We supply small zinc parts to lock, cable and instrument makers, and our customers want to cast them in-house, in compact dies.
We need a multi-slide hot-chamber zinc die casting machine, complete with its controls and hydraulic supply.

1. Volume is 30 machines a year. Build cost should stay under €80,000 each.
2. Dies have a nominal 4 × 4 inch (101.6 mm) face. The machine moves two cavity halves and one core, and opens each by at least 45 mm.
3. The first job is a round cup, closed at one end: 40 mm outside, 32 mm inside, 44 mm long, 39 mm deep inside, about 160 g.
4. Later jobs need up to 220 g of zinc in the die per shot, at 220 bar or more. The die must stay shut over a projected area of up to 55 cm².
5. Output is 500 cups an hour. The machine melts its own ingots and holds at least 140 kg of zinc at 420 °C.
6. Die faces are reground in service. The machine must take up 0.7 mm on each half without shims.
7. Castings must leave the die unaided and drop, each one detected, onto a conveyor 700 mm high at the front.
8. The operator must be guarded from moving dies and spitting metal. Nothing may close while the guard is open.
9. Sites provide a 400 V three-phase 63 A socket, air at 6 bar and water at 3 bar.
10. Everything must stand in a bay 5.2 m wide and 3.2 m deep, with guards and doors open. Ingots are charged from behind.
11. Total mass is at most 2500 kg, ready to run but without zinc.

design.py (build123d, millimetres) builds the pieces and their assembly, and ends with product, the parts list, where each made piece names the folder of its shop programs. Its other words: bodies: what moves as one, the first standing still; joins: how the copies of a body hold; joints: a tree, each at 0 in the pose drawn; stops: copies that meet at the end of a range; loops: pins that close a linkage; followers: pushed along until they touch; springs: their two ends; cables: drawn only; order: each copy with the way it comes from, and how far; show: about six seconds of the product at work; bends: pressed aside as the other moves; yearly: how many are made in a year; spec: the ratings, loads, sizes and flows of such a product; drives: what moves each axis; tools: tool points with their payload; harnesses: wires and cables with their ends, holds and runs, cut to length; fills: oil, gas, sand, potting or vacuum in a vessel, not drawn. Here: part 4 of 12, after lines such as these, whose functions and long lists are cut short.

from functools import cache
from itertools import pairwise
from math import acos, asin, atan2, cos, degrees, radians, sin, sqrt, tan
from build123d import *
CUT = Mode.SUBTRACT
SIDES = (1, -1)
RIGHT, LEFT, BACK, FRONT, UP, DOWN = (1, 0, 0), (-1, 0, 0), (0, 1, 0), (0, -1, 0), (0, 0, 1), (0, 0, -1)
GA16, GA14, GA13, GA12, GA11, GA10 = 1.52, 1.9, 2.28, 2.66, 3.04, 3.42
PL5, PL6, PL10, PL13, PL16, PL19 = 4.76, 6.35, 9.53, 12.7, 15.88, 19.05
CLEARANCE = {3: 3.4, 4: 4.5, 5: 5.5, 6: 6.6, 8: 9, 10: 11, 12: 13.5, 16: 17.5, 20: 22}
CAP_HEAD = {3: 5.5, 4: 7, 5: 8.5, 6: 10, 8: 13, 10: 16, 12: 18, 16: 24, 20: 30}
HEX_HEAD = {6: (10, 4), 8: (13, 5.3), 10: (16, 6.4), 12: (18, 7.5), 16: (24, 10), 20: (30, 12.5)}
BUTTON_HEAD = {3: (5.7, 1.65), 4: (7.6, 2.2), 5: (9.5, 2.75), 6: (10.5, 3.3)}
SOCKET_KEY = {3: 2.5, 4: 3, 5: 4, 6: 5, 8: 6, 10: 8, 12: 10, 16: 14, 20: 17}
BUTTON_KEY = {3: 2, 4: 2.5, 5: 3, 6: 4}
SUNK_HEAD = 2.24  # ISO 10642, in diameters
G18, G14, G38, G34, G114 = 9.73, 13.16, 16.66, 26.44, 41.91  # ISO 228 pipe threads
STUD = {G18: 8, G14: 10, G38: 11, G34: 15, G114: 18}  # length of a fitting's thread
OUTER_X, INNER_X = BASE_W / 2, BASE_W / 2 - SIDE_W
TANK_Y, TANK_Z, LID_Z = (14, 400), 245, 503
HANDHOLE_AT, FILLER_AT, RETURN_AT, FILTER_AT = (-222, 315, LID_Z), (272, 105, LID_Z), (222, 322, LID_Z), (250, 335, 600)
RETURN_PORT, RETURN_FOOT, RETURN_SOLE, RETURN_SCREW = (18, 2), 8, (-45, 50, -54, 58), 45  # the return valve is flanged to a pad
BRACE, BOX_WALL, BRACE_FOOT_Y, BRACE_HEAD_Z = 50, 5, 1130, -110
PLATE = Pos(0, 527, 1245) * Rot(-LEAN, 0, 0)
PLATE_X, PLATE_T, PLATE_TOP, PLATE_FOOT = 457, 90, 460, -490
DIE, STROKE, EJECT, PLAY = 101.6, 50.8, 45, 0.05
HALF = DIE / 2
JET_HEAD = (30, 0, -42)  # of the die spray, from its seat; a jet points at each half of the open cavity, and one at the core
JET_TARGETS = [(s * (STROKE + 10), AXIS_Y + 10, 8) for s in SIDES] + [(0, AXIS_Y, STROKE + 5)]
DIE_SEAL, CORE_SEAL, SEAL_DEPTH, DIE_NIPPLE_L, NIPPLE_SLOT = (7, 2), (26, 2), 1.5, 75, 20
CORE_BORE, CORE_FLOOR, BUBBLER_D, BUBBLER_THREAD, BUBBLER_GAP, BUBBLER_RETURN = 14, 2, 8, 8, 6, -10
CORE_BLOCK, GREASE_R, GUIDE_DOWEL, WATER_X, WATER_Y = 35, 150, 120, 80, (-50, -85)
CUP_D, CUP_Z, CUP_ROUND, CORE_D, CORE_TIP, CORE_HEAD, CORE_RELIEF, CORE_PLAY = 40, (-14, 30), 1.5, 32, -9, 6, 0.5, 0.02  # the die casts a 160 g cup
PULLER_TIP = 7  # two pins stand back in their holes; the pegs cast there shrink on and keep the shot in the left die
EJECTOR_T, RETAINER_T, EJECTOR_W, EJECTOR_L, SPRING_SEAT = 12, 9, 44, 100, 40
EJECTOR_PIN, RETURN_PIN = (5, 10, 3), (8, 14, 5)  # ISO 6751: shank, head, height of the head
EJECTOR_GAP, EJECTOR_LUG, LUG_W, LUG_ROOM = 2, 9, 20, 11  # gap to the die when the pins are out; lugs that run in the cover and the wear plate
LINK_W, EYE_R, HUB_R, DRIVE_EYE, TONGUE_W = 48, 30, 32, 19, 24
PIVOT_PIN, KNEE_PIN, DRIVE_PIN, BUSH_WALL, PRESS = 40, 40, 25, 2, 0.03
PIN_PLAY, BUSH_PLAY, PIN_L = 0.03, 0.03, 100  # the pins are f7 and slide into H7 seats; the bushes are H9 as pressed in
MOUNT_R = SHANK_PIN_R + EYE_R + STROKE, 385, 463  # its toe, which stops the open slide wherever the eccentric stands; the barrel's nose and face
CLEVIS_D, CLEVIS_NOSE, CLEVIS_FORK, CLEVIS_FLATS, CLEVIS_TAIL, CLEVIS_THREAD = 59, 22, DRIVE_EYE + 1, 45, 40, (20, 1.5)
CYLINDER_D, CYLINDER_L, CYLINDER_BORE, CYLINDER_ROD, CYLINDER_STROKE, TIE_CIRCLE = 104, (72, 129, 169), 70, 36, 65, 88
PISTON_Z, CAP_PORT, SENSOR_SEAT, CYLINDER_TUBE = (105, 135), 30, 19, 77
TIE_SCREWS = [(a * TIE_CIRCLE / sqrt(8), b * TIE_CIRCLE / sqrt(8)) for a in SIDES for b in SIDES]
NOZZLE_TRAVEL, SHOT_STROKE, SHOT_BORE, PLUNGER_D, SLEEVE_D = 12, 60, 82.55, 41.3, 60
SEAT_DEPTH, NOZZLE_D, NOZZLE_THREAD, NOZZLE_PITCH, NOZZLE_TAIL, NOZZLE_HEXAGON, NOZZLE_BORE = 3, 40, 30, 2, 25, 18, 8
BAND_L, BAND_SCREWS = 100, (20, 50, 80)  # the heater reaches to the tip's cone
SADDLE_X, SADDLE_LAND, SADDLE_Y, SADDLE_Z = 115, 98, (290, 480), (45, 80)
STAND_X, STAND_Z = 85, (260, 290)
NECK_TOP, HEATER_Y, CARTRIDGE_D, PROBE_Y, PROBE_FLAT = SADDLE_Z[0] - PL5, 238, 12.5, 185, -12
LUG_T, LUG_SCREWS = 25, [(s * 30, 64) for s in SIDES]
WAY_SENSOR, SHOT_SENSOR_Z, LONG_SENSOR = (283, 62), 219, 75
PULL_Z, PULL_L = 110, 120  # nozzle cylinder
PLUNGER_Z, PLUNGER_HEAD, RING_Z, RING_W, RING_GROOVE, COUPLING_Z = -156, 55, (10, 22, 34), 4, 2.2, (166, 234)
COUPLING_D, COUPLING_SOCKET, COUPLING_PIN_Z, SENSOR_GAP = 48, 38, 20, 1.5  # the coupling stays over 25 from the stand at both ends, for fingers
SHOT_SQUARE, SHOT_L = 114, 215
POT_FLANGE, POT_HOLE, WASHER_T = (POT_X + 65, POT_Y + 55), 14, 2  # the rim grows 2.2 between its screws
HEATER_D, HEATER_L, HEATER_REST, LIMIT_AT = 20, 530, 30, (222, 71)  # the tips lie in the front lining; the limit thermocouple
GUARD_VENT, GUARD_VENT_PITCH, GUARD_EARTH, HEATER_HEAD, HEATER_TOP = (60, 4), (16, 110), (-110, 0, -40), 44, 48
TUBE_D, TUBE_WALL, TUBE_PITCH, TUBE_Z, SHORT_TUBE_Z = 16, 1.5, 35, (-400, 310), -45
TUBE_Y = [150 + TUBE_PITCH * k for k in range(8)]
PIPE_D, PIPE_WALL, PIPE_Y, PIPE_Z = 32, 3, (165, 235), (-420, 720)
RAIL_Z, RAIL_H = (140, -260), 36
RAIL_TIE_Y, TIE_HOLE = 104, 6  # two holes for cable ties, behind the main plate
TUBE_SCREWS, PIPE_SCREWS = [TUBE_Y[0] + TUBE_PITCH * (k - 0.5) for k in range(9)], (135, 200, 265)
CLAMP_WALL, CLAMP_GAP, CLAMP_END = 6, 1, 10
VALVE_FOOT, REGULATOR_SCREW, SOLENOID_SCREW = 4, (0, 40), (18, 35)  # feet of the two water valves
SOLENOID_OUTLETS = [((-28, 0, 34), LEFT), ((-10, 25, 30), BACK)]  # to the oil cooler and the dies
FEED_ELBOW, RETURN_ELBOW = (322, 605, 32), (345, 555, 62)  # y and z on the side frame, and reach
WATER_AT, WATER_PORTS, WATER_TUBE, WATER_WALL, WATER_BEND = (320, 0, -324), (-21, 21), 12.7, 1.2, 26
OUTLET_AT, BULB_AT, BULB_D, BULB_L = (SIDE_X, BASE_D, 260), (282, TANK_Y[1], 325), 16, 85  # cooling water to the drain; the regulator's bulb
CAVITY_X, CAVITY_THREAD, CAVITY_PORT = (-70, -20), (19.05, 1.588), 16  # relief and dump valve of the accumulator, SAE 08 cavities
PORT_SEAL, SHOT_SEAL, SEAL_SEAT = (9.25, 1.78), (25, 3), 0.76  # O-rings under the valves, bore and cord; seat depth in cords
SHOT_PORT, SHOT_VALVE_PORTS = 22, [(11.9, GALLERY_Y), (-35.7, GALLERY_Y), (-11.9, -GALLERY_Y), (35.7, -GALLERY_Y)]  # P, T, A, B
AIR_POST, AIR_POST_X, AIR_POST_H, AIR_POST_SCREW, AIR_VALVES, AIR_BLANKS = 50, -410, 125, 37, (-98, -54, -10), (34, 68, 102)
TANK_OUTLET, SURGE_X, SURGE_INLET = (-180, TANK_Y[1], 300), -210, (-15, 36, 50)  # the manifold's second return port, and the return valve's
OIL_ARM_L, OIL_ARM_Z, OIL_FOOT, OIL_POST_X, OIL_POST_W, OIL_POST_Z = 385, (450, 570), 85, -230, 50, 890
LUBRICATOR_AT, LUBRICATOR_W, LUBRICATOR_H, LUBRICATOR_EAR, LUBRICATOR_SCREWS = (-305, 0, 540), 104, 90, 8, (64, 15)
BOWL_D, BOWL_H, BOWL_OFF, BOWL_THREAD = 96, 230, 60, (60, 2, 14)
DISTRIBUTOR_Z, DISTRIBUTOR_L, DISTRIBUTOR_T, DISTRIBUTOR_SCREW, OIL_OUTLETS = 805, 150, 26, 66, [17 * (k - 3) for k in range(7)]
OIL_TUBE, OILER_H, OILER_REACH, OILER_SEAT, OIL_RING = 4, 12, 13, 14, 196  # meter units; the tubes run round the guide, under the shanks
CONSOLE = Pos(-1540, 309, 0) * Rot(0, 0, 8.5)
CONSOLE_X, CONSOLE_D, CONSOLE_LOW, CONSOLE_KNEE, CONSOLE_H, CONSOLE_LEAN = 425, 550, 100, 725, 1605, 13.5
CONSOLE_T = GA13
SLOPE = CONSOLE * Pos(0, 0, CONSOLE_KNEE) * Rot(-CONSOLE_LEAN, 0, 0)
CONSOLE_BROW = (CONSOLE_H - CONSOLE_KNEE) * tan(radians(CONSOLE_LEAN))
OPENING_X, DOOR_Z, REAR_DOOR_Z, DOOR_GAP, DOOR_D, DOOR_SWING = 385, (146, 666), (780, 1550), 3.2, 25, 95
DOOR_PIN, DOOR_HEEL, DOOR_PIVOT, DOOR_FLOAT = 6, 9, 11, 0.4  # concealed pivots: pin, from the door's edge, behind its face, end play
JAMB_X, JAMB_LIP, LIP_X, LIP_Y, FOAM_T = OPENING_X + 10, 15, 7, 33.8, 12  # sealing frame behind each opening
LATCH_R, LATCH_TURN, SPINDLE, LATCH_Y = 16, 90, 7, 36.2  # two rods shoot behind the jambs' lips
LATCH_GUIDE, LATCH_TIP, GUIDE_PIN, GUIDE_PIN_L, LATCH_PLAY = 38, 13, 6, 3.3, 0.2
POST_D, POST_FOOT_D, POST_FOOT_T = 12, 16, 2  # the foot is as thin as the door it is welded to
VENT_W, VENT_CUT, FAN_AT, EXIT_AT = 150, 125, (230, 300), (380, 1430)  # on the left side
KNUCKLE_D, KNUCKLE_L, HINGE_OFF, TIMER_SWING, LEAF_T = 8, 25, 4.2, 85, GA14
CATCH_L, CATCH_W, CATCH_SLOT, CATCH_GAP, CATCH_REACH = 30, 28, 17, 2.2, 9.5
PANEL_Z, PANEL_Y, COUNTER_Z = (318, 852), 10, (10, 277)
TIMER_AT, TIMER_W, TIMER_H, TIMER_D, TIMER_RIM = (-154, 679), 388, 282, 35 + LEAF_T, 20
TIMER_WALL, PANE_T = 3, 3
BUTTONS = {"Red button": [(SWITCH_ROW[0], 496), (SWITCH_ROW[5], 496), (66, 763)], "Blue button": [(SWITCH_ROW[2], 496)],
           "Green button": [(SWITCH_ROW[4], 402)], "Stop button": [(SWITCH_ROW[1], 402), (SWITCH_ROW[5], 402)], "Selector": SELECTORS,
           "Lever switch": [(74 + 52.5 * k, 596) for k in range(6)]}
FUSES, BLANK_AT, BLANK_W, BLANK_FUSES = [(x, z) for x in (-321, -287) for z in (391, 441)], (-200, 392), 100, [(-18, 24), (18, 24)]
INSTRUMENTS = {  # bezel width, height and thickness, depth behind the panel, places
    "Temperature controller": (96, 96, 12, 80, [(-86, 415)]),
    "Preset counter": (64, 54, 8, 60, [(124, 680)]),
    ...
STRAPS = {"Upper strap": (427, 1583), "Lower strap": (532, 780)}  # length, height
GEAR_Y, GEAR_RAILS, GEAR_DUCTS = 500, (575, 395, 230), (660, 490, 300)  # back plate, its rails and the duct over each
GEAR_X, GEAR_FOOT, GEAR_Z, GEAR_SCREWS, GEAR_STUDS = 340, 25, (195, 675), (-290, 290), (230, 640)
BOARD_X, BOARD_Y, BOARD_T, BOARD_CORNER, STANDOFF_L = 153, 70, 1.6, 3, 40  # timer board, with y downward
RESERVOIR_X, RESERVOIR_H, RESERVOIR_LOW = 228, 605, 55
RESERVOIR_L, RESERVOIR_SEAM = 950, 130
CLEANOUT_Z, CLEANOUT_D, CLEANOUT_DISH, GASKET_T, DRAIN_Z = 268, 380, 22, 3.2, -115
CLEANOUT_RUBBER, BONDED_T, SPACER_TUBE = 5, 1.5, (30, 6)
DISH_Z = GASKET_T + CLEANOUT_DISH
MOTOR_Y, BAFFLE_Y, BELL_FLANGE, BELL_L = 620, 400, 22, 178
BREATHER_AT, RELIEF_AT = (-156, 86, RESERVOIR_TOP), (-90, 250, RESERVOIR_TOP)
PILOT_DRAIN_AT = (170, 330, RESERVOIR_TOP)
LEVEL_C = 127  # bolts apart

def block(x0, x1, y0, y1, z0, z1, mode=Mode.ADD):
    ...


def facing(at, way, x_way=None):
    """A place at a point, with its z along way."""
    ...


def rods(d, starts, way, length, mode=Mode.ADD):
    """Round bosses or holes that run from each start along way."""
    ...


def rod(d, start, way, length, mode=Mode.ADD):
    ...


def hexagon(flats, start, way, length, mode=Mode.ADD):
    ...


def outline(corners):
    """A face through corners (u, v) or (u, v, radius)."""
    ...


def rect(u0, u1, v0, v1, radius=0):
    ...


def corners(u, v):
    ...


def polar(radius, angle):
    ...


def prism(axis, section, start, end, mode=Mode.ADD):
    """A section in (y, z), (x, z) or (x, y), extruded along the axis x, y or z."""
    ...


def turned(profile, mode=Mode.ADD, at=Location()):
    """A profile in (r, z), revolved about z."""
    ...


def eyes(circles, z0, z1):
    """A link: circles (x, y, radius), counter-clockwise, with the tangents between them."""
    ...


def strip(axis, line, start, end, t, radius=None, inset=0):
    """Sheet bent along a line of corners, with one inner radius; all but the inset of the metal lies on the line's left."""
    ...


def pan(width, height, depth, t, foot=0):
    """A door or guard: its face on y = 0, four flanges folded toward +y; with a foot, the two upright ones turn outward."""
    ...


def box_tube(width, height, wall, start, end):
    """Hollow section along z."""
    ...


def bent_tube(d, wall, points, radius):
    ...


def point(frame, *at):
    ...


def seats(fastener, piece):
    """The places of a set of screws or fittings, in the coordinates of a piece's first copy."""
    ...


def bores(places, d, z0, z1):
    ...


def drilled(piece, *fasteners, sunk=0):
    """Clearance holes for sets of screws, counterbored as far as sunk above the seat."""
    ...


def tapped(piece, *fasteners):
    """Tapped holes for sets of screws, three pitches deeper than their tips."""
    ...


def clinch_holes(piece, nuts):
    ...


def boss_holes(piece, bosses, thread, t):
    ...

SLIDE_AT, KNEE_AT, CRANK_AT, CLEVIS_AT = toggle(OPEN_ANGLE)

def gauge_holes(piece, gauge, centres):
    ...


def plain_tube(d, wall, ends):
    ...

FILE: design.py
def make_shot_pipe():
    return plain_tube(PIPE_D, PIPE_WALL, PIPE_Z)


def clamp_rail(piece, screw, d, places, screws):
    """The half of a split clamp that is screwed to the main plate's edge; the tubes lie at x = 0."""
    face, seat, near, far = CLAMP_GAP / 2, d / 2 + CLAMP_WALL, screws[0] - CLAMP_END, screws[-1] + CLAMP_END
    with BuildPart() as rail:
        prism("z", [(face, near), (seat, near, 6), (seat, 10), (seat + PL13, 10), (seat + PL13, far), (face, far)], -RAIL_H / 2, RAIL_H / 2)
        rods(d - PRESS, [(0, y, -RAIL_H / 2) for y in places], UP, RAIL_H, CUT)
        drilled(piece, "Rail screw", screw)
        rods(TIE_HOLE, [(seat, RAIL_TIE_Y + s * TIE_HOLE * 1.5, 0) for s in SIDES], RIGHT, PL13, CUT)
    return rail.part


def clamp_bar(piece, screw, d, places, screws):
    with BuildPart() as bar:
        block(-CLAMP_GAP / 2, -d / 2 - CLAMP_WALL, screws[0] - CLAMP_END, screws[-1] + CLAMP_END, -RAIL_H / 2, RAIL_H / 2)
        rods(d - PRESS, [(0, y, -RAIL_H / 2) for y in places], UP, RAIL_H, CUT)
        tapped(piece, screw)
    return bar.part


def make_tube_rail():
    return clamp_rail("Tube rail", "Tube clamp screw", TUBE_D, TUBE_Y, TUBE_SCREWS)


def make_tube_clamp():
    return clamp_bar("Tube clamp", "Tube clamp screw", TUBE_D, TUBE_Y, TUBE_SCREWS)


def make_pipe_rail():
    return clamp_rail("Pipe rail", "Pipe clamp screw", PIPE_D, PIPE_Y, PIPE_SCREWS)


def make_pipe_clamp():
    return clamp_bar("Pipe clamp", "Pipe clamp screw", PIPE_D, PIPE_Y, PIPE_SCREWS)


def water_path(port, drop, knee, neck, elbow_at):
    """Down from the water block, across to the side frame, and down into its elbow."""
    (x, _, top), (y, z, reach) = WATER_AT, elbow_at
    return [point(PLATE, x + port, -18, top - 54), point(PLATE, x + port, -18, drop), *[(OUTER_X + reach, *at) for at in (knee, (y, neck), (y, z + 20))]]


def water_feed_path():
    return water_path(WATER_PORTS[0], -518, (410, 735), 695, FEED_ELBOW)


def water_return_path():
    return water_path(WATER_PORTS[1], -488, (425, 752), 690, RETURN_ELBOW)


def make_water_feed_tube():
    with BuildPart() as tube:
        bent_tube(WATER_TUBE, WATER_WALL, water_feed_path(), WATER_BEND)
    return tube.part


def make_water_return_tube():
    with BuildPart() as tube:
        bent_tube(WATER_TUBE, WATER_WALL, water_return_path(), WATER_BEND)
    return tube.part


def make_water_block():
    with BuildPart() as water:
        block(-36, 36, -36, 0, -36, 36)
        drilled("Water block", "Water block screw")
        rods(G38, [(x, -18, -36) for x in WATER_PORTS], UP, 14, CUT)
        rods(9, [(x, -18, -36) for x in WATER_PORTS], UP, 42, CUT)
        rods(G14, [(x, -36, 0) for x in WATER_PORTS], BACK, 20, CUT)
    return water.part


def make_air_post():
    with BuildPart() as post:
        box_tube(AIR_POST, AIR_POST, BOX_WALL, 0, AIR_POST_H)
        bores(seats("Air switch", "Air post") + seats("Post nipple", "Air post"), G14, -5, 0)  # welded tight, it carries line air to the switch
    return post.part


def make_air_post_plate():
    with BuildPart() as plate:
        prism("z", rect(-60, 60, -35, 35, 5), 0, PL10)
        drilled("Air post plate", "Air post screw")
    return plate.part


def make_lubricator_bracket():
    """An arm off the side frame, with a post for the distributor."""
    (low, high), near, far = OIL_ARM_Z, OIL_POST_X + OIL_POST_W / 2, OIL_POST_X - OIL_POST_W / 2
    with BuildPart() as bracket:
        strip("z", [(-OIL_ARM_L, 0), (0, 0), (0, OIL_FOOT)], low, OIL_POST_Z, PL10, 15)
        prism("y", [(0, low), (0, high), (near, high, 25), (near, OIL_POST_Z, 6), (far, OIL_POST_Z, 6), (far, high, 25), (-OIL_ARM_L, high, 6),
                    (-OIL_ARM_L, low, 30)], 0, OIL_FOOT, Mode.INTERSECT)
        drilled("Lubricator bracket", "Lubricator bracket screw")
        tapped("Lubricator bracket", "Lubricator screw", "Distributor screw")
    return bracket.part


# ---------------------------------------------------------------- console

INSIDE_X = CONSOLE_X - CONSOLE_T
CONSOLE_LINE = [(CONSOLE_D, CONSOLE_H), (CONSOLE_BROW, CONSOLE_H), (0, CONSOLE_KNEE), (0, CONSOLE_LOW)]
DOOR_W, PIVOT_X = OPENING_X - 1.5 * DOOR_GAP, OPENING_X - DOOR_GAP - DOOR_HEEL
DEVICE_HOLE, SMALL_HOLE, MAINS_HOLE = 22.5, 12.2, 40.5
LATCH_PIN, CAM_Y = polar(LATCH_R, 180 - LATCH_TURN / 2), LATCH_Y + GA11 + LATCH_PLAY


def make_console_front():
    slope = CONSOLE.inverse() * SLOPE
    with BuildPart() as front:
        strip("x", CONSOLE_LINE, -INSIDE_X, INSIDE_X, CONSOLE_T)
        block(-OPENING_X, OPENING_X, 0, CONSOLE_T, *DOOR_Z, CUT)
        for x, (low, high) in ((OPENING_X, PANEL_Z), (OPENING_X - 25, (COUNTER_Z[0] + 25, COUNTER_Z[1] - 25))):
            extrude(slope * (Plane.XZ * outline(rect(-x, x, low, high))), amount=5, both=True, mode=CUT)
        clinch_holes("Console front", "Front nut")
    return front.part


def console_side():
    top, brow, knee, toe = CONSOLE_LINE
    prism("x", [top, (*brow, 2 * CONSOLE_T), (*knee, 2 * CONSOLE_T), toe, (CONSOLE_D, CONSOLE_LOW)], -CONSOLE_T / 2, CONSOLE_T / 2)


def device_holes(piece, d, *devices):
    bores([place for device in devices for place in seats(device, piece)], d, -4, 0)


def instrument_holes(piece, *instruments):
    for name in instruments:
        width, height, *_ = INSTRUMENTS[name]
        with Locations(*seats(name, piece)):
            Box(width - 3.8, height - 3.8, 8, mode=CUT)


def make_console_left_side():
    with BuildPart() as side:
        console_side()
        device_holes("Console left side", DEVICE_HOLE, "Isolator handle")
        with Locations(*seats("Filter fan", "Console left side"), *seats("Exit filter", "Console left side")):
            Box(VENT_CUT, VENT_CUT, 8, mode=CUT)
    return side.part


def make_console_right_side():
    with BuildPart() as side:
        console_side()
        device_holes("Console right side", DEVICE_HOLE, "Socket", "Outlet", "Multipole plug", "Conduit body")
        clinch_holes("Console right side", "Side nut")
    return side.part


def make_console_back():
    with BuildPart() as back:
        block(-INSIDE_X, INSIDE_X, -CONSOLE_T, 0, CONSOLE_LOW, CONSOLE_H - CONSOLE_T)
        block(-OPENING_X, OPENING_X, -CONSOLE_T, 0, *REAR_DOOR_Z, CUT)
        device_holes("Console back", DEVICE_HOLE, "Console gland")
        device_holes("Console back", MAINS_HOLE, "Mains gland")
        bores(seats("Gear stud", "Console back"), 6, 0, CONSOLE_T)
    return back.part


def make_console_floor():
    with BuildPart() as floor:
        block(-INSIDE_X, INSIDE_X, CONSOLE_T, CONSOLE_D - CONSOLE_T, 0, PL5)
        tapped("Console floor", "Castor screw", "Earth screw")
    return floor.part


def make_door_jamb():
    """Behind an opening's lower or upper edge, which is z = 0: it carries the pivots, and its lip the seal."""
    with BuildPart() as jamb:
        strip("x", [(LIP_Y, JAMB_LIP), (LIP_Y, 0), (CONSOLE_T, 0)], -JAMB_X - CONSOLE_T, JAMB_X + CONSOLE_T, CONSOLE_T)
        for s in SIDES:
            block(s * (OPENING_X - JAMB_LIP), s * CONSOLE_X, LIP_Y - 2 * CONSOLE_T, 2 * LIP_Y, -CONSOLE_T, JAMB_LIP, CUT)
            rod(DOOR_PIN + 0.2, (s * PIVOT_X, DOOR_PIVOT, 0), DOWN, CONSOLE_T, CUT)
    return jamb.part


def door_stile(opening):
    """Closes the sealing frame at the right of an opening."""
    half = (opening[1] - opening[0]) / 2
    with BuildPart() as stile:
        strip("z", [(OPENING_X - JAMB_LIP, LIP_Y), (JAMB_X, LIP_Y), (JAMB_X, CONSOLE_T)], -half, half, CONSOLE_T)
    return stile.part


def make_front_stile():
    return door_stile(DOOR_Z)


def make_rear_stile():
    return door_stile(REAR_DOOR_Z)


def make_door_lip():
    """On the left door's edge; the right door shuts against it."""
    flange, half = -DOOR_GAP / 2 - GA14, (DOOR_Z[1] - DOOR_Z[0]) / 2 - JAMB_LIP - 2
    with BuildPart() as lip:
        strip("z", [(flange, 8), (flange, LIP_Y), (LIP_X, LIP_Y)], -half, half, GA14)
    return lip.part


def door_pan(piece, width, opening):
    pan(width, opening[1] - opening[0] - 2 * DOOR_GAP - DOOR_FLOAT, DOOR_D, GA14)
    bores(seats("Door pin", piece), DOOR_PIN + 0.2, -10, 0)
    bores(seats("Earth stud", piece), 6, 0, GA14)


def make_left_door():
    with BuildPart() as door:
        door_pan("Left door", DOOR_W, DOOR_Z)
    return door.part


def make_right_door():
    with BuildPart() as door:
        door_pan("Right door", DOOR_W, DOOR_Z)
        device_holes("Right door", DEVICE_HOLE, "Handle boss")
    return door.part


def make_rear_door():
    with BuildPart() as door:
        door_pan("Rear door", 2 * (OPENING_X - DOOR_GAP), REAR_DOOR_Z)
        device_holes("Rear door", DEVICE_HOLE, "Handle boss")
    return door.part


def make_latch_tongue():
    x, y = LATCH_PIN
    with BuildPart() as tongue:
        eyes([(x, y, 6), (0, 0, 10), (-x, -y, 6), (0, 0, 10)], -GA11, 0)
        block(*[s * (SPINDLE + LATCH_PLAY) / 2 for s in SIDES] * 2, -GA11, 0, CUT)
        drilled("Latch tongue", "Latch rivet")
    return tongue.part


def latch_rod(opening):
    """Along y from its rivet; the slot's ends stop the handle."""
    guide, throw = (opening[1] - opening[0]) / 2 - LATCH_GUIDE - LATCH_PIN[1], 2 * LATCH_PIN[1]
    with BuildPart() as bar:
        eyes([(0, 0, 5.5), (0, guide + LATCH_GUIDE - 3 - LATCH_TIP, LATCH_TIP)], -GA11, 0)
        rod(13, (0, 0, 0), DOWN, GA11)
        with BuildSketch() as holes:
            Circle((4 + LATCH_PLAY) / 2)
            with Locations((0, guide + throw / 2)):
                SlotCenterToCenter(throw, GUIDE_PIN + LATCH_PLAY, rotation=90)
        extrude(holes.sketch, amount=-GA11, mode=CUT)
    return bar.part


def make_front_latch_rod():
    return latch_rod(DOOR_Z)


def make_rear_latch_rod():
    return latch_rod(REAR_DOOR_Z)


def make_latch_post():
    sole = GA14 - LATCH_Y
    with BuildPart() as post:
        rod(POST_FOOT_D, (0, 0, sole), UP, POST_FOOT_T)
        rod(POST_D, (0, 0, sole), UP, -sole)
        rod(GUIDE_PIN, (0, 0, 0), UP, GUIDE_PIN_L)
        tapped("Latch post", "Latch screw")
    return post.part


def ledge(length):
    """An angle behind the panel's opening: the opening's edge is x = 0, and the panel lies toward +x."""
    with BuildPart() as angle:
        back = PANEL_Y + 2 * CONSOLE_T
        strip("z", [(20, back), (-CONSOLE_T, back), (-CONSOLE_T, CONSOLE_T)], -length / 2, length / 2, CONSOLE_T)
    return angle.part


def make_side_ledge():
    return ledge(PANEL_Z[1] - PANEL_Z[0] - 41)


def make_long_ledge():
    with BuildPart() as angle:
        add(ledge(2 * OPENING_X))
        clinch_holes("Long ledge", "Ledge nut")
    return angle.part


def make_switch_panel():
    x, z = TIMER_AT
    with BuildPart() as panel:
        prism("y", rect(3 - OPENING_X, OPENING_X - 3, PANEL_Z[0] + 3, PANEL_Z[1] - 3, 2), 0, CONSOLE_T)
        prism("y", rect(x - 156, x + 156, z - 119, z + 112, 4), 0, CONSOLE_T, CUT)
        with Locations(*seats("Fuse plate", "Switch panel")):
            Box(BLANK_W - 24, BLANK_W - 24, 8, mode=CUT)
        device_holes("Switch panel", DEVICE_HOLE, *BUTTONS)
        device_holes("Switch panel", SMALL_HOLE, "Fuse holder", "Toggle switch", "Catch bush")
        instrument_holes("Switch panel", "Temperature controller", "Preset counter")
        drilled("Switch panel", "Switch panel screw", "Leaf rivet")
        bores(seats("Earth stud", "Switch panel"), 6, 0, CONSOLE_T)
        tapped("Switch panel", "Name plate screw", "Fuse plate screw", "Timer plate screw")
    return panel.part


def make_fuse_plate():
    with BuildPart() as plate:
        prism("z", rect(-BLANK_W / 2, BLANK_W / 2, -BLANK_W / 2, BLANK_W / 2, 2), 0, CONSOLE_T)
        device_holes("Fuse plate", SMALL_HOLE, "Fuse holder")
        drilled("Fuse plate", "Fuse plate screw")
    return plate.part


def make_outlet_plate():
    with BuildPart() as plate:
        prism("z", rect(-35, 35, -58, 58, 5), 0, GA11)
        rod(DEVICE_HOLE, (0, 0, 0), UP, GA11, CUT)
    return plate.part


def make_counter_panel():
    with BuildPart() as panel:
        prism("y", rect(-OPENING_X, OPENING_X, *COUNTER_Z, 3), -CONSOLE_T, 0)
        instrument_holes("Counter panel", "Shot counter", "Hour meter")
        drilled("Counter panel", "Counter panel screw")
    return panel.part


def make_timer_plate():
    with BuildPart() as plate:
        prism("z", rect(-174, 174, -126, 126, 3), 0, CONSOLE_T)
        instrument_holes("Timer plate", "Timer display", "Thumbwheel", "Wide thumbwheel")
        device_holes("Timer plate", SMALL_HOLE, "Toggle switch")
        drilled("Timer plate", "Timer plate screw")
        bores(seats("Board stud", "Timer plate"), 4, 0, CONSOLE_T)
    return plate.part


def make_timer_board():
    with BuildPart() as board:
        prism("z", rect(-BOARD_X, BOARD_X, -BOARD_Y, BOARD_Y, BOARD_CORNER), 0, BOARD_T)
        drilled("Timer board", "Board screw")
    return board.part


def mitred_angle(length):
    """A side of the timer window's frame, along x; its outer corner is the axis."""
    half, deep = length / 2, TIMER_D - LEAF_T
    with BuildPart() as angle:
        prism("y", [(-half, 0), (half, 0), (half - TIMER_RIM, TIMER_RIM), (TIMER_RIM - half, TIMER_RIM)], 0, deep)
        block(-half, half, TIMER_WALL, deep, TIMER_WALL, TIMER_RIM, CUT)
    return angle.part


def make_timer_rail():
    return mitred_angle(TIMER_W)


def make_timer_stile():
    return mitred_angle(TIMER_H)


def make_timer_pane():
    with BuildPart() as pane:
        prism("y", rect(8 - TIMER_W / 2, TIMER_W / 2 - 8, 8 - TIMER_H / 2, TIMER_H / 2 - 8, 3), TIMER_WALL, TIMER_WALL + PANE_T)
    return pane.part


def make_timer_catch():
    half = CATCH_W / 2
    with BuildPart() as catch:
        strip("z", [(CATCH_L, 0), (0, 0), (0, -26)], -half, half, GA14)
        prism("y", [(0, -half), (CATCH_L, -half, 8), (CATCH_L, half, 8), (0, half)], -26, 0, Mode.INTERSECT)
        prism("y", rect(CATCH_SLOT - 3, CATCH_SLOT + 3, -CATCH_REACH - 1, CATCH_REACH + 1, 1.5), -GA14, 0, CUT)
    return catch.part


def strap(length):
    with BuildPart() as bar:
        prism("x", rect(0, length, -25, 25, 2), 0, PL5)
        rod(11, (0, length - 45, -8), RIGHT, PL5, CUT)
    return bar.part


def make_upper_strap():
    return strap(STRAPS["Upper strap"][0])


def make_lower_strap():
    return strap(STRAPS["Lower strap"][0])


def make_gear_plate():
    foot = CONSOLE_D - 2 * CONSOLE_T - GEAR_Y
    half = [(GEAR_X, 0), (GEAR_X, foot), (GEAR_X + GEAR_FOOT, foot)]
    with BuildPart() as plate:
        strip("z", [(-x, y) for x, y in half[::-1]] + half, *GEAR_Z, CONSOLE_T)
        tapped("Gear plate", "Gear screw")
        bores(seats("Gear stud", "Gear plate"), 7.5, 0, 2 * CONSOLE_T)
    return plate.part

# ---------------------------------------------------------------- power unit


def make_reservoir_end():
    with BuildPart() as end:
        strip("x", [(0, RESERVOIR_H), (0, 0), (70, 0)], -RESERVOIR_X, RESERVOIR_X, PL5)
        rod(CLEANOUT_D - 60, (0, 0, CLEANOUT_Z), BACK, PL5, CUT)
        rods(14, [(s * (RESERVOIR_X - 30), 45, 0) for s in SIDES], UP, PL5, CUT)  # anchor holes
    return end.part


def make_reservoir_trough():
    x = RESERVOIR_X - 6
    with BuildPart() as trough:
        strip("y", [(-x, RESERVOIR_H), (-x, RESERVOIR_LOW), (x, RESERVOIR_LOW), (x, RESERVOIR_SEAM)], PL5, RESERVOIR_L - PL5, PL5)
        gauge_holes("Reservoir trough", "Level gauge", LEVEL_C)
        boss_holes("Reservoir trough", "Filler boss", G34, PL5)
    return trough.part


def make_reservoir_wall():
    with BuildPart() as wall:
        block(-PL5, 0, PL5, RESERVOIR_L - PL5, RESERVOIR_SEAM, RESERVOIR_H)
        boss_holes("Reservoir wall", "Port boss", G34, PL5)
        boss_holes("Reservoir wall", "Large tank boss", G114, PL5)
    return wall.part


def make_reservoir_baffle():
    x, low = RESERVOIR_X - 6 - PL5, RESERVOIR_LOW + PL5
    half = [(x - 60, low), (x, low + 60), (x, 350)]
    with BuildPart() as baffle:
        prism("y", half + [(-u, z) for u, z in half[::-1]], 0, GA11)
    return baffle.part


def make_reservoir_lid():
    with BuildPart() as lid:
        prism("z", rect(-RESERVOIR_X - 15, RESERVOIR_X + 15, -15, RESERVOIR_L + 15, 8), -PL13, 0)
        rod(300, (0, MOTOR_Y, 0), DOWN, PL13, CUT)
        rod(G34, BREATHER_AT[:2], DOWN, PL13, CUT)
        rod(G14, PILOT_DRAIN_AT[:2], DOWN, PL13, CUT)
        boss_holes("Reservoir lid", "Lid coupling", G34, PL13)
        tapped("Reservoir lid", "Bell housing screw", "Cooler screw")
    return lid.part


def make_cleanout_cover():
    r, dish, mitre = CLEANOUT_D / 2, CLEANOUT_DISH, GA11 * tan(radians(22.5))
    brim = r - 23
    with BuildPart() as cover:
        turned([(0, dish), (brim - dish, dish, 12), (brim, 0, 8 + GA11), (r, 0), (r, GA11), (brim + mitre, GA11, 8),
                (brim - dish + mitre, dish + GA11, 12 + GA11), (0, dish + GA11)])
        drilled("Cleanout cover", "Cleanout bolt")
        bores(seats("Drain plug", "Cleanout cover"), CLEARANCE[16], -5, 0)
    return cover.part


def make_drain_boss():
    with BuildPart() as boss:
        turned(rect(G38 / 2, 14, -12, 0))  # G3/8
    return boss.part


def make_cleanout_spacer():
    return plain_tube(*SPACER_TUBE, (-PL5, DISH_Z))


def make_cleanout_bar():
    with BuildPart() as bar:
        block(-CLEANOUT_D / 2, CLEANOUT_D / 2, -20, 20, -PL13, 0)
        tapped("Cleanout bar", "Cleanout bolt")
    return bar.part


# ---------------------------------------------------------------- bought parts


@cache
def fastener(standard, d, length):
    """Screws and rivets, with the origin under the head."""
    with BuildPart() as screw:
        rod(d, (0, 0, 0), DOWN, length)
        if standard == "ISO4762":
            rod(CAP_HEAD[d], (0, 0, 0), UP, d)
            hexagon(SOCKET_KEY[d], (0, 0, d), DOWN, 0.55 * d, CUT)
        elif standard == "ISO4017":
            hexagon(HEX_HEAD[d][0], (0, 0, 0), UP, HEX_HEAD[d][1])
        elif standard == "ISO7380":
            across_head, high = BUTTON_HEAD[d]
            turned([(0, 0), (across_head / 2, 0), (across_head / 2 - 0.3, high, 0.8 * high), (0, high)])
            hexagon(BUTTON_KEY[d], (0, 0, high), DOWN, 0.6 * high, CUT)
        elif standard == "ISO10642":
            turned([(0, 0), (SUNK_HEAD * d / 2, 0), (0, -SUNK_HEAD * d / 2)])
            hexagon(BUTTON_KEY[d], (0, 0, 0), DOWN, 0.4 * d, CUT)
        elif standard == "ISO4026":
            hexagon(d / 2, (0, 0, 0), DOWN, 0.6 * d, CUT)
        else:
            for z, s in ((0, 1), (-length, -1)):
                turned([(0, z), (0.875 * d, z), (0.8 * d, z + s * 0.6 * d, 0.6 * d), (0, z + s * 0.6 * d)])
    return screw.part


def ring(inner, outer, z0, z1):
    with BuildPart() as part:
        turned(rect(inner / 2, outer / 2, z0, z1))
    return part.part


def nut(d, flats, high):
    with BuildPart() as part:
        hexagon(flats, (0, 0, 0), UP, high)
        rod(d, (0, 0, 0), UP, high, CUT)
    return part.part


def bush(pin, length):
    return ring(pin + BUSH_PLAY, pin + 2 * BUSH_WALL, -length / 2, length / 2)  # as pressed in; it is sold oversize


def oiled_bush(pin, length):
    with BuildPart() as liner:
        add(bush(pin, length))
        rod(pin + 1, (0, 0, -1.5), UP, 3, CUT)
        rod(5, (0, 0, 0), FRONT, pin, CUT)
    return liner.part


def make_link_bush():
    return oiled_bush(KNEE_PIN, 45)


def make_lever_bush():
    return oiled_bush(PIVOT_PIN, 35)


def make_drive_bush():
    return bush(DRIVE_PIN, TONGUE_W)


def headed_pin(d, head, high, tip):
    with BuildPart() as pin:
        rod(head, (0, 0, 0), UP, high)
        rod(d - 0.03, (0, 0, 0), UP, HALF - tip + EJECTOR_GAP + EJECT + RETAINER_T)
    return pin.part


def make_ejector_pin():
    return headed_pin(*EJECTOR_PIN, CUP_D / 2)


def make_return_pin():
    return headed_pin(*RETURN_PIN, 0)


def make_puller_pin():
    return headed_pin(*EJECTOR_PIN, PULLER_TIP)


def make_die_nipple():
    with BuildPart() as fitting:
        rod(G18, (0, 0, 0), DOWN, STUD[G18])
        rod(13, (0, 0, 0), UP, DIE_NIPPLE_L - 20)
        rod(10, (0, 0, 0), UP, DIE_NIPPLE_L)
        rod(5, (0, 0, -STUD[G18]), UP, DIE_NIPPLE_L + STUD[G18], CUT)
        hexagon(6, (0, 0, DIE_NIPPLE_L), DOWN, 8, CUT)
    return fitting.part


def make_core_bubbler():
    return ring(BUBBLER_D - 3, BUBBLER_D, -BUBBLER_THREAD, HALF + CORE_BLOCK - CORE_FLOOR - BUBBLER_GAP)


def make_core_seal():
    return o_ring(*CORE_SEAL)


def make_small_nipple():
    return nipple(G14, tail=5)


def make_ejector_spring():
    return ring(9.8, 12, 0, SPRING_SEAT + EJECTOR_GAP)


def make_slide_cylinder():
    head, tube, cap = CYLINDER_L
    r = CYLINDER_D / 2
    with BuildPart() as case:
        turned([(0, 0), (r, 0), (r, head, 2), (CYLINDER_TUBE / 2, head), (CYLINDER_TUBE / 2, tube), (r, tube, 2), (r, cap, 2), (0, cap)])
        rod(CYLINDER_ROD + 0.1, (0, 0, 0), UP, 60, CUT)
        rod(CYLINDER_BORE, (0, 0, PISTON_Z[1]), DOWN, PISTON_Z[1] - PISTON_Z[0] + CYLINDER_STROKE, CUT)
        rods(10.5, [(*at, 0) for at in TIE_SCREWS], UP, cap, CUT)
        rods(G38, [(s * CAP_PORT, 0, cap) for s in SIDES], DOWN, 14, CUT)
        rod(12, (0, 0, cap), DOWN, cap - PISTON_Z[1], CUT)  # the home switch reads the piston's spear
        for z in (head - 22, cap - 20):  # plugged side ports
            bores([Rot(0, 0, 90 * k) * facing((r, 0, z), RIGHT) for k in range(4)], 15, -4, 1)
            for way in (RIGHT, BACK, LEFT, FRONT):
                hexagon(6, Vector(way) * r + (0, 0, z), -Vector(way), 8, CUT)
    return case.part


def make_slide_rod():
    shoulder = CLEVIS_AT.X + CLEVIS_TAIL - MOUNT_R[-1]
    with BuildPart() as ram:
        rod(CYLINDER_BORE - 0.1, (0, 0, PISTON_Z[0]), UP, PISTON_Z[1] - PISTON_Z[0])
        rod(CYLINDER_ROD, (0, 0, shoulder), UP, PISTON_Z[0] - shoulder)
        rod(20, (0, 0, shoulder), DOWN, 19)
        rod(11, (0, 0, PISTON_Z[1]), UP, CYLINDER_L[2] - SENSOR_SEAT - SENSOR_GAP - PISTON_Z[1])
    return ram.part


def make_slide_sensor():
    with BuildPart() as sensor:
        rod(12, (0, 0, 0), UP, 55)
        hexagon(17, (0, 0, SENSOR_SEAT), UP, 4)
    return sensor.part


def make_shot_sensor():
    with BuildPart() as sensor:
        rod(12, (0, 0, 0), UP, LONG_SENSOR)
        rod(7, (0, 0, LONG_SENSOR), UP, 5)
    return sensor.part


def make_sensor_nut():
    return nut(12, 18, 6)


def o_ring(bore, cord):
    with BuildPart() as seal:
        Torus((bore + cord) / 2, cord / 2)
    return seal.part


def seal_seats(places, bore, cord):
    rods(bore + 2 * cord, places, UP, SEAL_SEAT * cord, CUT)


def make_port_seal():
    return o_ring(*PORT_SEAL)


def make_shot_seal():
    return o_ring(*SHOT_SEAL)


def cartridge():
    """The part of a screw-in valve that lies in its cavity, and its hexagon."""
    turned([(4, -27), (6.32, -27), (6.32, -11), (CAVITY_THREAD[0] / 2, -11), (CAVITY_THREAD[0] / 2, 0), (0, 0), (0, -21), (4, -21)])
    rod(5, (-7, 0, -CAVITY_PORT), RIGHT, 14, CUT)
    hexagon(24, (0, 0, 0), UP, 8)


def make_safety_valve():
    with BuildPart() as valve:
        cartridge()
        rod(20, (0, 0, 8), UP, 30)
        hexagon(17, (0, 0, 38), UP, 18)
    return valve.part


def make_dump_valve():
    with BuildPart() as valve:  # x points up
        cartridge()
        rod(36, (0, 0, 8), UP, 42)
        block(15, 48, -14, 14, 15, 43)
        hexagon(19, (0, 0, 50), UP, 8)
    return valve.part


def make_small_seal():
    return o_ring(*DIE_SEAL)


def make_shot_cylinder():
    half = SHOT_SQUARE / 2
    with BuildPart() as case:
        block(-STAND_X, STAND_X, -half, half, 0, 20)
        for low, high in ((20, 65), (SHOT_L - 45, SHOT_L)):
            prism("z", rect(-half, half, -half, half, 4), low, high)
        rod(95, (0, 0, 0), UP, SHOT_L)
        rod(49.9, (0, 0, 0), DOWN, 12)
        rods(16, corners(42, 42), UP, SHOT_L + 18)
        for x, y in corners(42, 42):
            hexagon(24, (x, y, SHOT_L), UP, 14)
        rod(35.1, (0, 0, -12), UP, 80, CUT)
        rod(SHOT_BORE, (0, 0, 65), UP, 40 + SHOT_STROKE, CUT)
        rod(G34, (0, 0, SHOT_L), DOWN, 19, CUT)
        rod(G34, (0, half, 44), FRONT, 19, CUT)
        drilled("Shot cylinder", "Shot cylinder screw")
    return case.part


def make_shot_rod():
    shoulder = COUPLING_Z[1] - STAND_Z[1]
    with BuildPart() as ram:
        rod(SHOT_BORE - 0.1, (0, 0, 65 + SHOT_STROKE), UP, 40)
        rod(35, (0, 0, shoulder), UP, 65 + SHOT_STROKE - shoulder)
        rod(24, (0, 0, shoulder), DOWN, 28)
    return ram.part


def make_nozzle_cylinder():
    with BuildPart() as case:  # ISO 6020-2, 50 bore, with a rear flange
        block(-65, 65, -37.5, 37.5, 0, 16)
        for low, high in ((16, 45), (PULL_L - 35, PULL_L)):
            block(-37.5, 37.5, -37.5, 37.5, low, high)
        rod(60, (0, 0, 0), UP, PULL_L)
        rods(12, corners(26.15, 26.15), UP, PULL_L + 10)
        rod(22.1, (0, 0, 50), UP, PULL_L, CUT)
        rod(50, (0, 0, 45), UP, 28 + NOZZLE_TRAVEL, CUT)
        bores(seats("Carriage elbow", "Nozzle cylinder"), G14, -12, 0)
        drilled("Nozzle cylinder", "Nozzle cylinder screw")
    return case.part


def make_nozzle_rod():
    shoulder = SADDLE_Y[0] - LUG_T - PLATE_T
    with BuildPart() as ram:
        rod(49.9, (0, 0, 45 + NOZZLE_TRAVEL), UP, 28)
        rod(22, (0, 0, 60), UP, shoulder - 60)
        rod(16, (0, 0, shoulder), UP, 44)
    return ram.part


def make_rod_nut():
    return nut(16, 24, 14.8)


def make_plunger_ring():
    with BuildPart() as split_ring:
        add(ring(PLUNGER_D - 4, PLUNGER_D - 0.02, 0.02, 3.98))
        block(0, PLUNGER_D, -0.15, 0.15, 0, 4, CUT)
    return split_ring.part


def socket_plug(d, length, key):
    with BuildPart() as plug:
        rod(d, (0, 0, 0), DOWN, length)
        hexagon(key, (0, 0, 0), DOWN, length / 2, CUT)
    return plug.part


def make_drilling_plug():
    return socket_plug(G18, 8, 5)


def make_gallery_plug():
    return socket_plug(G34, 12, 12)


def make_way_nipple():
    with BuildPart() as fitting:  # DIN 71412 A
        turned([(0, -5.5), (3, -5.5), (3, 3), (2.2, 5), (3.25, 7.5), (2, 10), (0, 10)])
        hexagon(7, (0, 0, 0), UP, 3)
    return fitting.part


def make_meter_unit():
    """Feeds one oil way from a line that may run on to the next."""
    with BuildPart() as unit:
        rod(6, (0, 0, 0), DOWN, 5.5)
        hexagon(9, (0, 0, 0), UP, 6)
        block(-5, 5, -5, 5, 6, OILER_H + 5)
        for way in (RIGHT, BACK):
            rod(8, (0, 0, OILER_H), way, OILER_REACH)
    return unit.part


def make_lubricator():
    """Pump body with its air cylinder and hand button; y points up, z away from the bracket."""
    x, y, (screw_x, screw_y), (neck, _, depth) = LUBRICATOR_W / 2, LUBRICATOR_H / 2, LUBRICATOR_SCREWS, BOWL_THREAD
    with BuildPart() as pump:
        prism("z", rect(-screw_x - 12, screw_x + 12, -screw_y - 12, screw_y + 12, 6), 0, LUBRICATOR_EAR)
        prism("y", [(-x, 0), (x, 0), (x, BOWL_OFF + x, 20), (-x, BOWL_OFF + x, 20)], -y, y)
        rod(63, (0, -y, BOWL_OFF), FRONT, 50)
        rod(10, (0, y - 15, BOWL_OFF + x), UP, 12)
        rod(24, (0, y - 15, BOWL_OFF + x + 12), UP, 10)
        for s in SIDES:  # oil outlet above, air inlet below
            hexagon(14, (x, s * 25, BOWL_OFF), RIGHT, 14)
        rod(neck, (0, y, BOWL_OFF), FRONT, depth + 2, CUT)
        drilled("Lubricator", "Lubricator screw")
    return pump.part


def make_lubricator_bowl():
    r, (neck, _, depth), wall, top = BOWL_D / 2, BOWL_THREAD, 3, BOWL_H - 16
    with BuildPart() as bowl:
        turned([(neck / 2 - 2 * wall, -depth), (neck / 2, -depth), (neck / 2, 0), (r, 0, 4), (r, top, 12), (22, top), (22, BOWL_H, 3), (0, BOWL_H),
                (0, top - wall), (r - wall, top - wall, 9), (r - wall, wall), (neck / 2 - 2 * wall, wall)])
    return bowl.part


def make_oil_distributor():
    with BuildPart() as bar:  # y points up
        prism("y", rect(-11, 11, 0, DISTRIBUTOR_T, 1), -DISTRIBUTOR_L / 2, DISTRIBUTOR_L / 2)
        hexagon(14, (0, -DISTRIBUTOR_L / 2, DISTRIBUTOR_T / 2), FRONT, 14)
        for y in OIL_OUTLETS:
            hexagon(12, (0, y, DISTRIBUTOR_T), UP, 14)
        rods(8, [(0, y, DISTRIBUTOR_T) for y in OIL_OUTLETS], UP, 22)
        drilled("Oil distributor", "Distributor screw")
    return bar.part


def make_neck_heater():
    with BuildPart() as heater:
        rod(CARTRIDGE_D - 0.04, (0, 0, 0), DOWN, 60)
        rod(6, (0, 0, 0), UP, 8)
    return heater.part


def make_nozzle_heater():
    with BuildPart() as heater:
        add(ring(NOZZLE_D, NOZZLE_D + 8, 0, BAND_L))
        block(-7, 4, NOZZLE_D / 2 + 2, NOZZLE_D / 2 + 14, 5, BAND_L - 12)
        block(-1, 1, 0, NOZZLE_D, 0, BAND_L, CUT)
        bores(seats("Heater screw", "Nozzle heater"), CLEARANCE[5], -4, 0)
        tapped("Nozzle heater", "Heater screw")
    return heater.part


def stud(thread, flats=None):
    """The male thread and hexagon of a fitting."""
    rod(thread, (0, 0, 0), DOWN, STUD[thread])
    hexagon(flats or round(thread + 5), (0, 0, 0), UP, 8)


def make_furnace_heater():
    with BuildPart() as heater:
        stud(G34)
        rod(HEATER_D, (0, 0, 0), DOWN, HEATER_L)
        rod(HEATER_HEAD, (0, 0, 8), UP, HEATER_TOP - 8)
    return heater.part


def make_furnace_thermocouple():
    with BuildPart() as probe:
        stud(G34)
        rod(22, (0, 0, 0), DOWN, 200)
        rod(12, (0, 0, 8), UP, 40)
    return probe.part


def make_pot_washer():
    return ring(10.5, 20, 0, WASHER_T)


def neck_probe(head_d, head_l):
    with BuildPart() as probe:
        stud(G14)
        rod(8, (0, 0, 0), DOWN, 19)
        rod(head_d, (0, 0, 8), UP, head_l)
    return probe.part


def make_neck_thermocouple():
    return neck_probe(10, 22)


def make_neck_cutout():
    return neck_probe(17, 30)


def hose_end(d, start, way):
    """Swivel nut and ferrule, two diameters long."""
    hexagon(round(d + 5), start, way, 0.7 * d)
    rod(d + 3, start, way, 2 * d)


def nipple(d, tail=None):
    """Tail is the bore of the hose's tail, where that is narrower than the stud's."""
    with BuildPart() as fitting:
        stud(d)
        rod(d - 2, (0, 0, 0), UP, d)
        hose_end(d, (0, 0, d), UP)
        rod(round(0.65 * d), (0, 0, -STUD[d]), UP, STUD[d] + d, CUT)
        rod(tail or round(0.65 * d), (0, 0, 0), UP, 3 * d, CUT)
    return fitting.part


def elbow(d):
    with BuildPart() as fitting:
        stud(d)
        prism("z", rect(-d / 2, d / 2, -d / 2, d / 2, 3), 8, 2.1 * d)
        rod(d - 2, (0, 0, 1.5 * d), RIGHT, d)
        hose_end(d, (d, 0, 1.5 * d), RIGHT)
        rod(round(0.6 * d), (0, 0, -STUD[d]), UP, STUD[d] + 1.85 * d, CUT)
        rod(round(0.6 * d) - 1, (0, 0, 1.5 * d), RIGHT, 3 * d, CUT)
    return fitting.part


def make_hose_nipple():
    return nipple(G38)


def make_vessel_elbow():
    return elbow(G114)


def make_return_check():
    """Keeps the reservoir's oil, which stands higher, out of the front tank."""
    with BuildPart() as valve:
        add(nipple(G114))
        turned([(G114 / 2 - 2, 8), (32, 8, 4), (32, G114 - 2, 4), (G114 / 2 - 2, G114 - 2)])
    return valve.part


def make_large_nipple():
    return nipple(G34)


def make_cylinder_elbow():
    return elbow(G38)


def make_small_elbow():
    return elbow(G14)


def make_large_elbow():
    r, high = G34 / 2 + 5, 1.5 * G34
    with BuildPart() as fitting:
        stud(G34)
        rod(2 * r, (0, 0, 8), UP, high - r - 9)
        revolve(Pos(0, 0, high - r - 1) * Face(Wire.make_circle(r)), Axis((r + 1, 0, high - r - 1), BACK), 90)
        rod(G34, (r, 0, high), RIGHT, G34 - r)
        hose_end(G34, (G34, 0, high), RIGHT)
        rod(16, (0, 0, -STUD[G34]), UP, STUD[G34] + high - 2, CUT)
        rod(15, (0, 0, high), RIGHT, 3 * G34, CUT)
    return fitting.part


def union(d, tail=None):
    """A cutting-ring union with a hose end; the tube ends at z = 0."""
    with BuildPart() as fitting:
        hexagon(round(1.5 * d), (0, 0, -d), UP, 0.9 * d)
        rod(1.25 * d, (0, 0, -d), UP, 2 * d)
        hexagon(round(1.4 * d), (0, 0, 0.2 * d), UP, 0.5 * d)
        hose_end(d, (0, 0, d), UP)
        rod(d, (0, 0, 0), DOWN, d, CUT)
        rod(0.75 * d, (0, 0, 0), UP, d, CUT)
        rod(tail or 0.75 * d, (0, 0, 0), UP, 3 * d, CUT)
    return fitting.part


def make_tube_union():
    return union(TUBE_D, tail=7)


def make_pipe_union():
    return union(PIPE_D)


def make_tube_stud():
    with BuildPart() as fitting:
        stud(G38)
        rod(17, (0, 0, 0), UP, 20)
        hexagon(22, (0, 0, 16), UP, 22)
        rod(WATER_TUBE, (0, 0, 18), UP, 20, CUT)
        rod(9, (0, 0, -STUD[G38]), UP, 40, CUT)
    return fitting.part


def tube_elbow(reach, *branches):
    with BuildPart() as elbow:
        stud(G38, 27)
        rod(21, (0, 0, 0), UP, reach + 12)
        rod(18, (0, 0, reach), RIGHT, 20)
        hexagon(22, (18, 0, reach), RIGHT, 22)
        for way in branches:
            hose_end(G14, branch_at(reach, way), way)
        for way in branches:
            rod(8, (0, 0, reach), way, 40, CUT)
        rod(WATER_TUBE, (20, 0, reach), RIGHT, 20, CUT)
        rod(9, (0, 0, reach), RIGHT, 20, CUT)
        rod(10, (0, 0, -STUD[G38]), UP, STUD[G38] + reach + 6, CUT)
    return elbow.part


def branch_at(reach, way):
    return tuple(Vector(0, 0, reach) + Vector(way) * 9.5)


def valve_foot(piece, x, y):
    prism("z", rect(x - 12, x + 12, -y - 10, y + 10, 5), 0, VALVE_FOOT)
    drilled(piece, "Water valve screw")


def make_feed_elbow():
    return tube_elbow(FEED_ELBOW[2], LEFT)


def make_return_elbow():
    return tube_elbow(RETURN_ELBOW[2], LEFT, FRONT)


def make_water_cock():
    with BuildPart() as cock:
        stud(G14)
        hexagon(20, (0, 0, 8), UP, 28)
        rod(10, (0, 0, 36), UP, 18)
        rod(8, (0, 0, 22), RIGHT, 22)
        prism("x", rect(-14, 14, 14, 30, 3), 22, 36)  # wing handle
        rod(6, (0, 0, -STUD[G14]), UP, 70, CUT)
    return cock.part


def make_air_jet():
    with BuildPart() as jet:
        stud(G14)
        block(-8, 8, -8, 8, 8, 26)
        rod(8, (0, 0, 18), UP, 22)
        rod(8, (0, 0, 18), FRONT, 16)  # oil for the mist
        bent_tube(6, 1, [(0, 0, 18), (JET_HEAD[0], 0, 18), JET_HEAD], 10)  # back through the cover's window
        rod(16, JET_HEAD, DOWN, 10)
        for target in JET_TARGETS:
            middle = Vector(JET_HEAD) - (0, 0, 5)
            rod(4, middle, Vector(point(AT["Air jet"][0].inverse() * PLATE, *target)) - middle, 12)
    return jet.part


def make_drain_plug():
    with BuildPart() as plug:
        stud(G38, 27)
        hexagon(17, (0, 0, 8), UP, 12)
    return plug.part


def make_regulator_bulb():
    with BuildPart() as bulb:
        stud(G34)
        rod(BULB_D, (0, 0, 0), DOWN, BULB_L)
        rod(10, (0, 0, 0), UP, 24)
    return bulb.part


def make_water_regulator():
    with BuildPart() as valve:  # x points up
        valve_foot("Water regulator", *REGULATOR_SCREW)
        rod(34, (0, 0, 0), UP, 105)
        hexagon(38, (0, 0, 92), UP, 14)
        bonnet = [(0, -75), (22, -75), (22, -52), (40, -45, 8), (40, -22), (30, -18), (30, 20), (0, 20)]
        turned(bonnet, at=facing((0, 0, 55), RIGHT))
        prism("x", rect(-32, 32, 23, 87, 8), 18, 62)
        rod(16, (62, 0, 55), RIGHT, 22)
    return valve.part


def make_water_solenoid():
    with BuildPart() as valve:  # x points up
        valve_foot("Water solenoid", *SOLENOID_SCREW)
        prism("z", rect(-28, 28, -25, 25, 5), 0, 55)
        for at, way in SOLENOID_OUTLETS:
            hose_end(G38, at, way)
        rod(26, (0, 0, 34), RIGHT, 75)
        hexagon(30, (40, 0, 34), RIGHT, 16)
        rod(16, (0, 0, 55), UP, 35)
    return valve.part


def make_water_tee():
    with BuildPart() as tee:  # x points up
        stud(G34)
        rod(38, (0, 0, 8), UP, 97)
        rod(36, (-38, 0, 68), RIGHT, 76)
        rod(G34, (0, 0, 105), DOWN, 18, CUT)
        rod(G34, (38, 0, 68), LEFT, 18, CUT)
        rod(18, (0, 0, 105), DOWN, 105 + STUD[G34], CUT)
        rod(16, (-38, 0, 68), RIGHT, 76, CUT)
    return tee.part


def make_stop_valve():
    with BuildPart() as valve:
        stud(G34)
        turned([(8, 8), (15, 8), (15, 50), (27, 58, 6), (27, 100, 6), (16, 108), (16, 130), (8, 130)])
        rod(12, (0, 0, 80), RIGHT, 40)
        prism("x", rect(-10, 10, 15, 92, 4), 38, 43)
    return valve.part


def make_water_strainer():
    with BuildPart() as strainer:  # x points up
        stud(G34)
        rod(36, (0, 0, 8), UP, 55)
        rod(44, (5, 0, 30), (-2, 0, 1), 85)
        rod(34, (5, 0, 30), (-2, 0, 1), 125)
    return strainer.part


def make_return_valve():
    x, y = FILTER_AT[0] - RETURN_AT[0], FILTER_AT[1] - RETURN_AT[1]
    high = FILTER_AT[2] - LID_Z
    with BuildPart() as valve:
        prism("z", rect(*RETURN_SOLE, 6), PL13, PL13 + RETURN_FOOT)
        prism("z", rect(-45, 50, -32, 36, 4), PL13, high)
        rod(SHOT_PORT, (*RETURN_PORT, PL13), UP, 20, CUT)
        rod(SHOT_SEAL[0] + 2 * SHOT_SEAL[1], (*RETURN_PORT, PL13), UP, SEAL_SEAT * SHOT_SEAL[1], CUT)
        drilled("Return valve", "Return valve screw")
        rod(46, (-63, -38, 62), BACK, 60)  # solenoid
        rod(14, (-63, -46, 62), BACK, 10)
        rod(18, (-63, -12, 62), UP, 45)
        hose_end(G34, SURGE_INLET, BACK)
        rod(G34, (x, y, high), DOWN, 18, CUT)
    return valve.part


def make_filter_head():
    with BuildPart() as head:
        stud(G34)
        turned([(0, 8), (36, 8), (40, 45), (53, 50), (53, 58), (0, 58)])
        rod(36, (0, 0, 28), LEFT, 72)
        rod(25, (0, 0, 58), UP, 14)
    return head.part


def make_filter_canister():
    with BuildPart() as can:
        turned([(12.5, 0), (53, 0), (53, 6), (51, 7), (51, 150, 16), (0, 156), (0, 18), (12.5, 18)])
    return can.part


def make_filler_cap():
    with BuildPart() as cap:
        stud(G34)
        turned([(0, 8), (16, 8), (16, 22), (26, 22), (26, 60, 8), (0, 62)])
        rods(8, [(*polar(28, 30 * k), 22) for k in range(12)], UP, 40, CUT)  # finger flutes
    return cap.part


def make_fill_coupling():
    """It lies under the oil: its poppet opens only when the filter cart's hose is plugged on."""
    with BuildPart() as coupling:
        stud(G34)
        hexagon(32, (0, 0, 8), UP, 10)
        turned([(0, 18), (14.5, 18), (14.5, 38), (19, 38), (19, 62, 5), (0, 62)])  # nose and dust cap
    return coupling.part
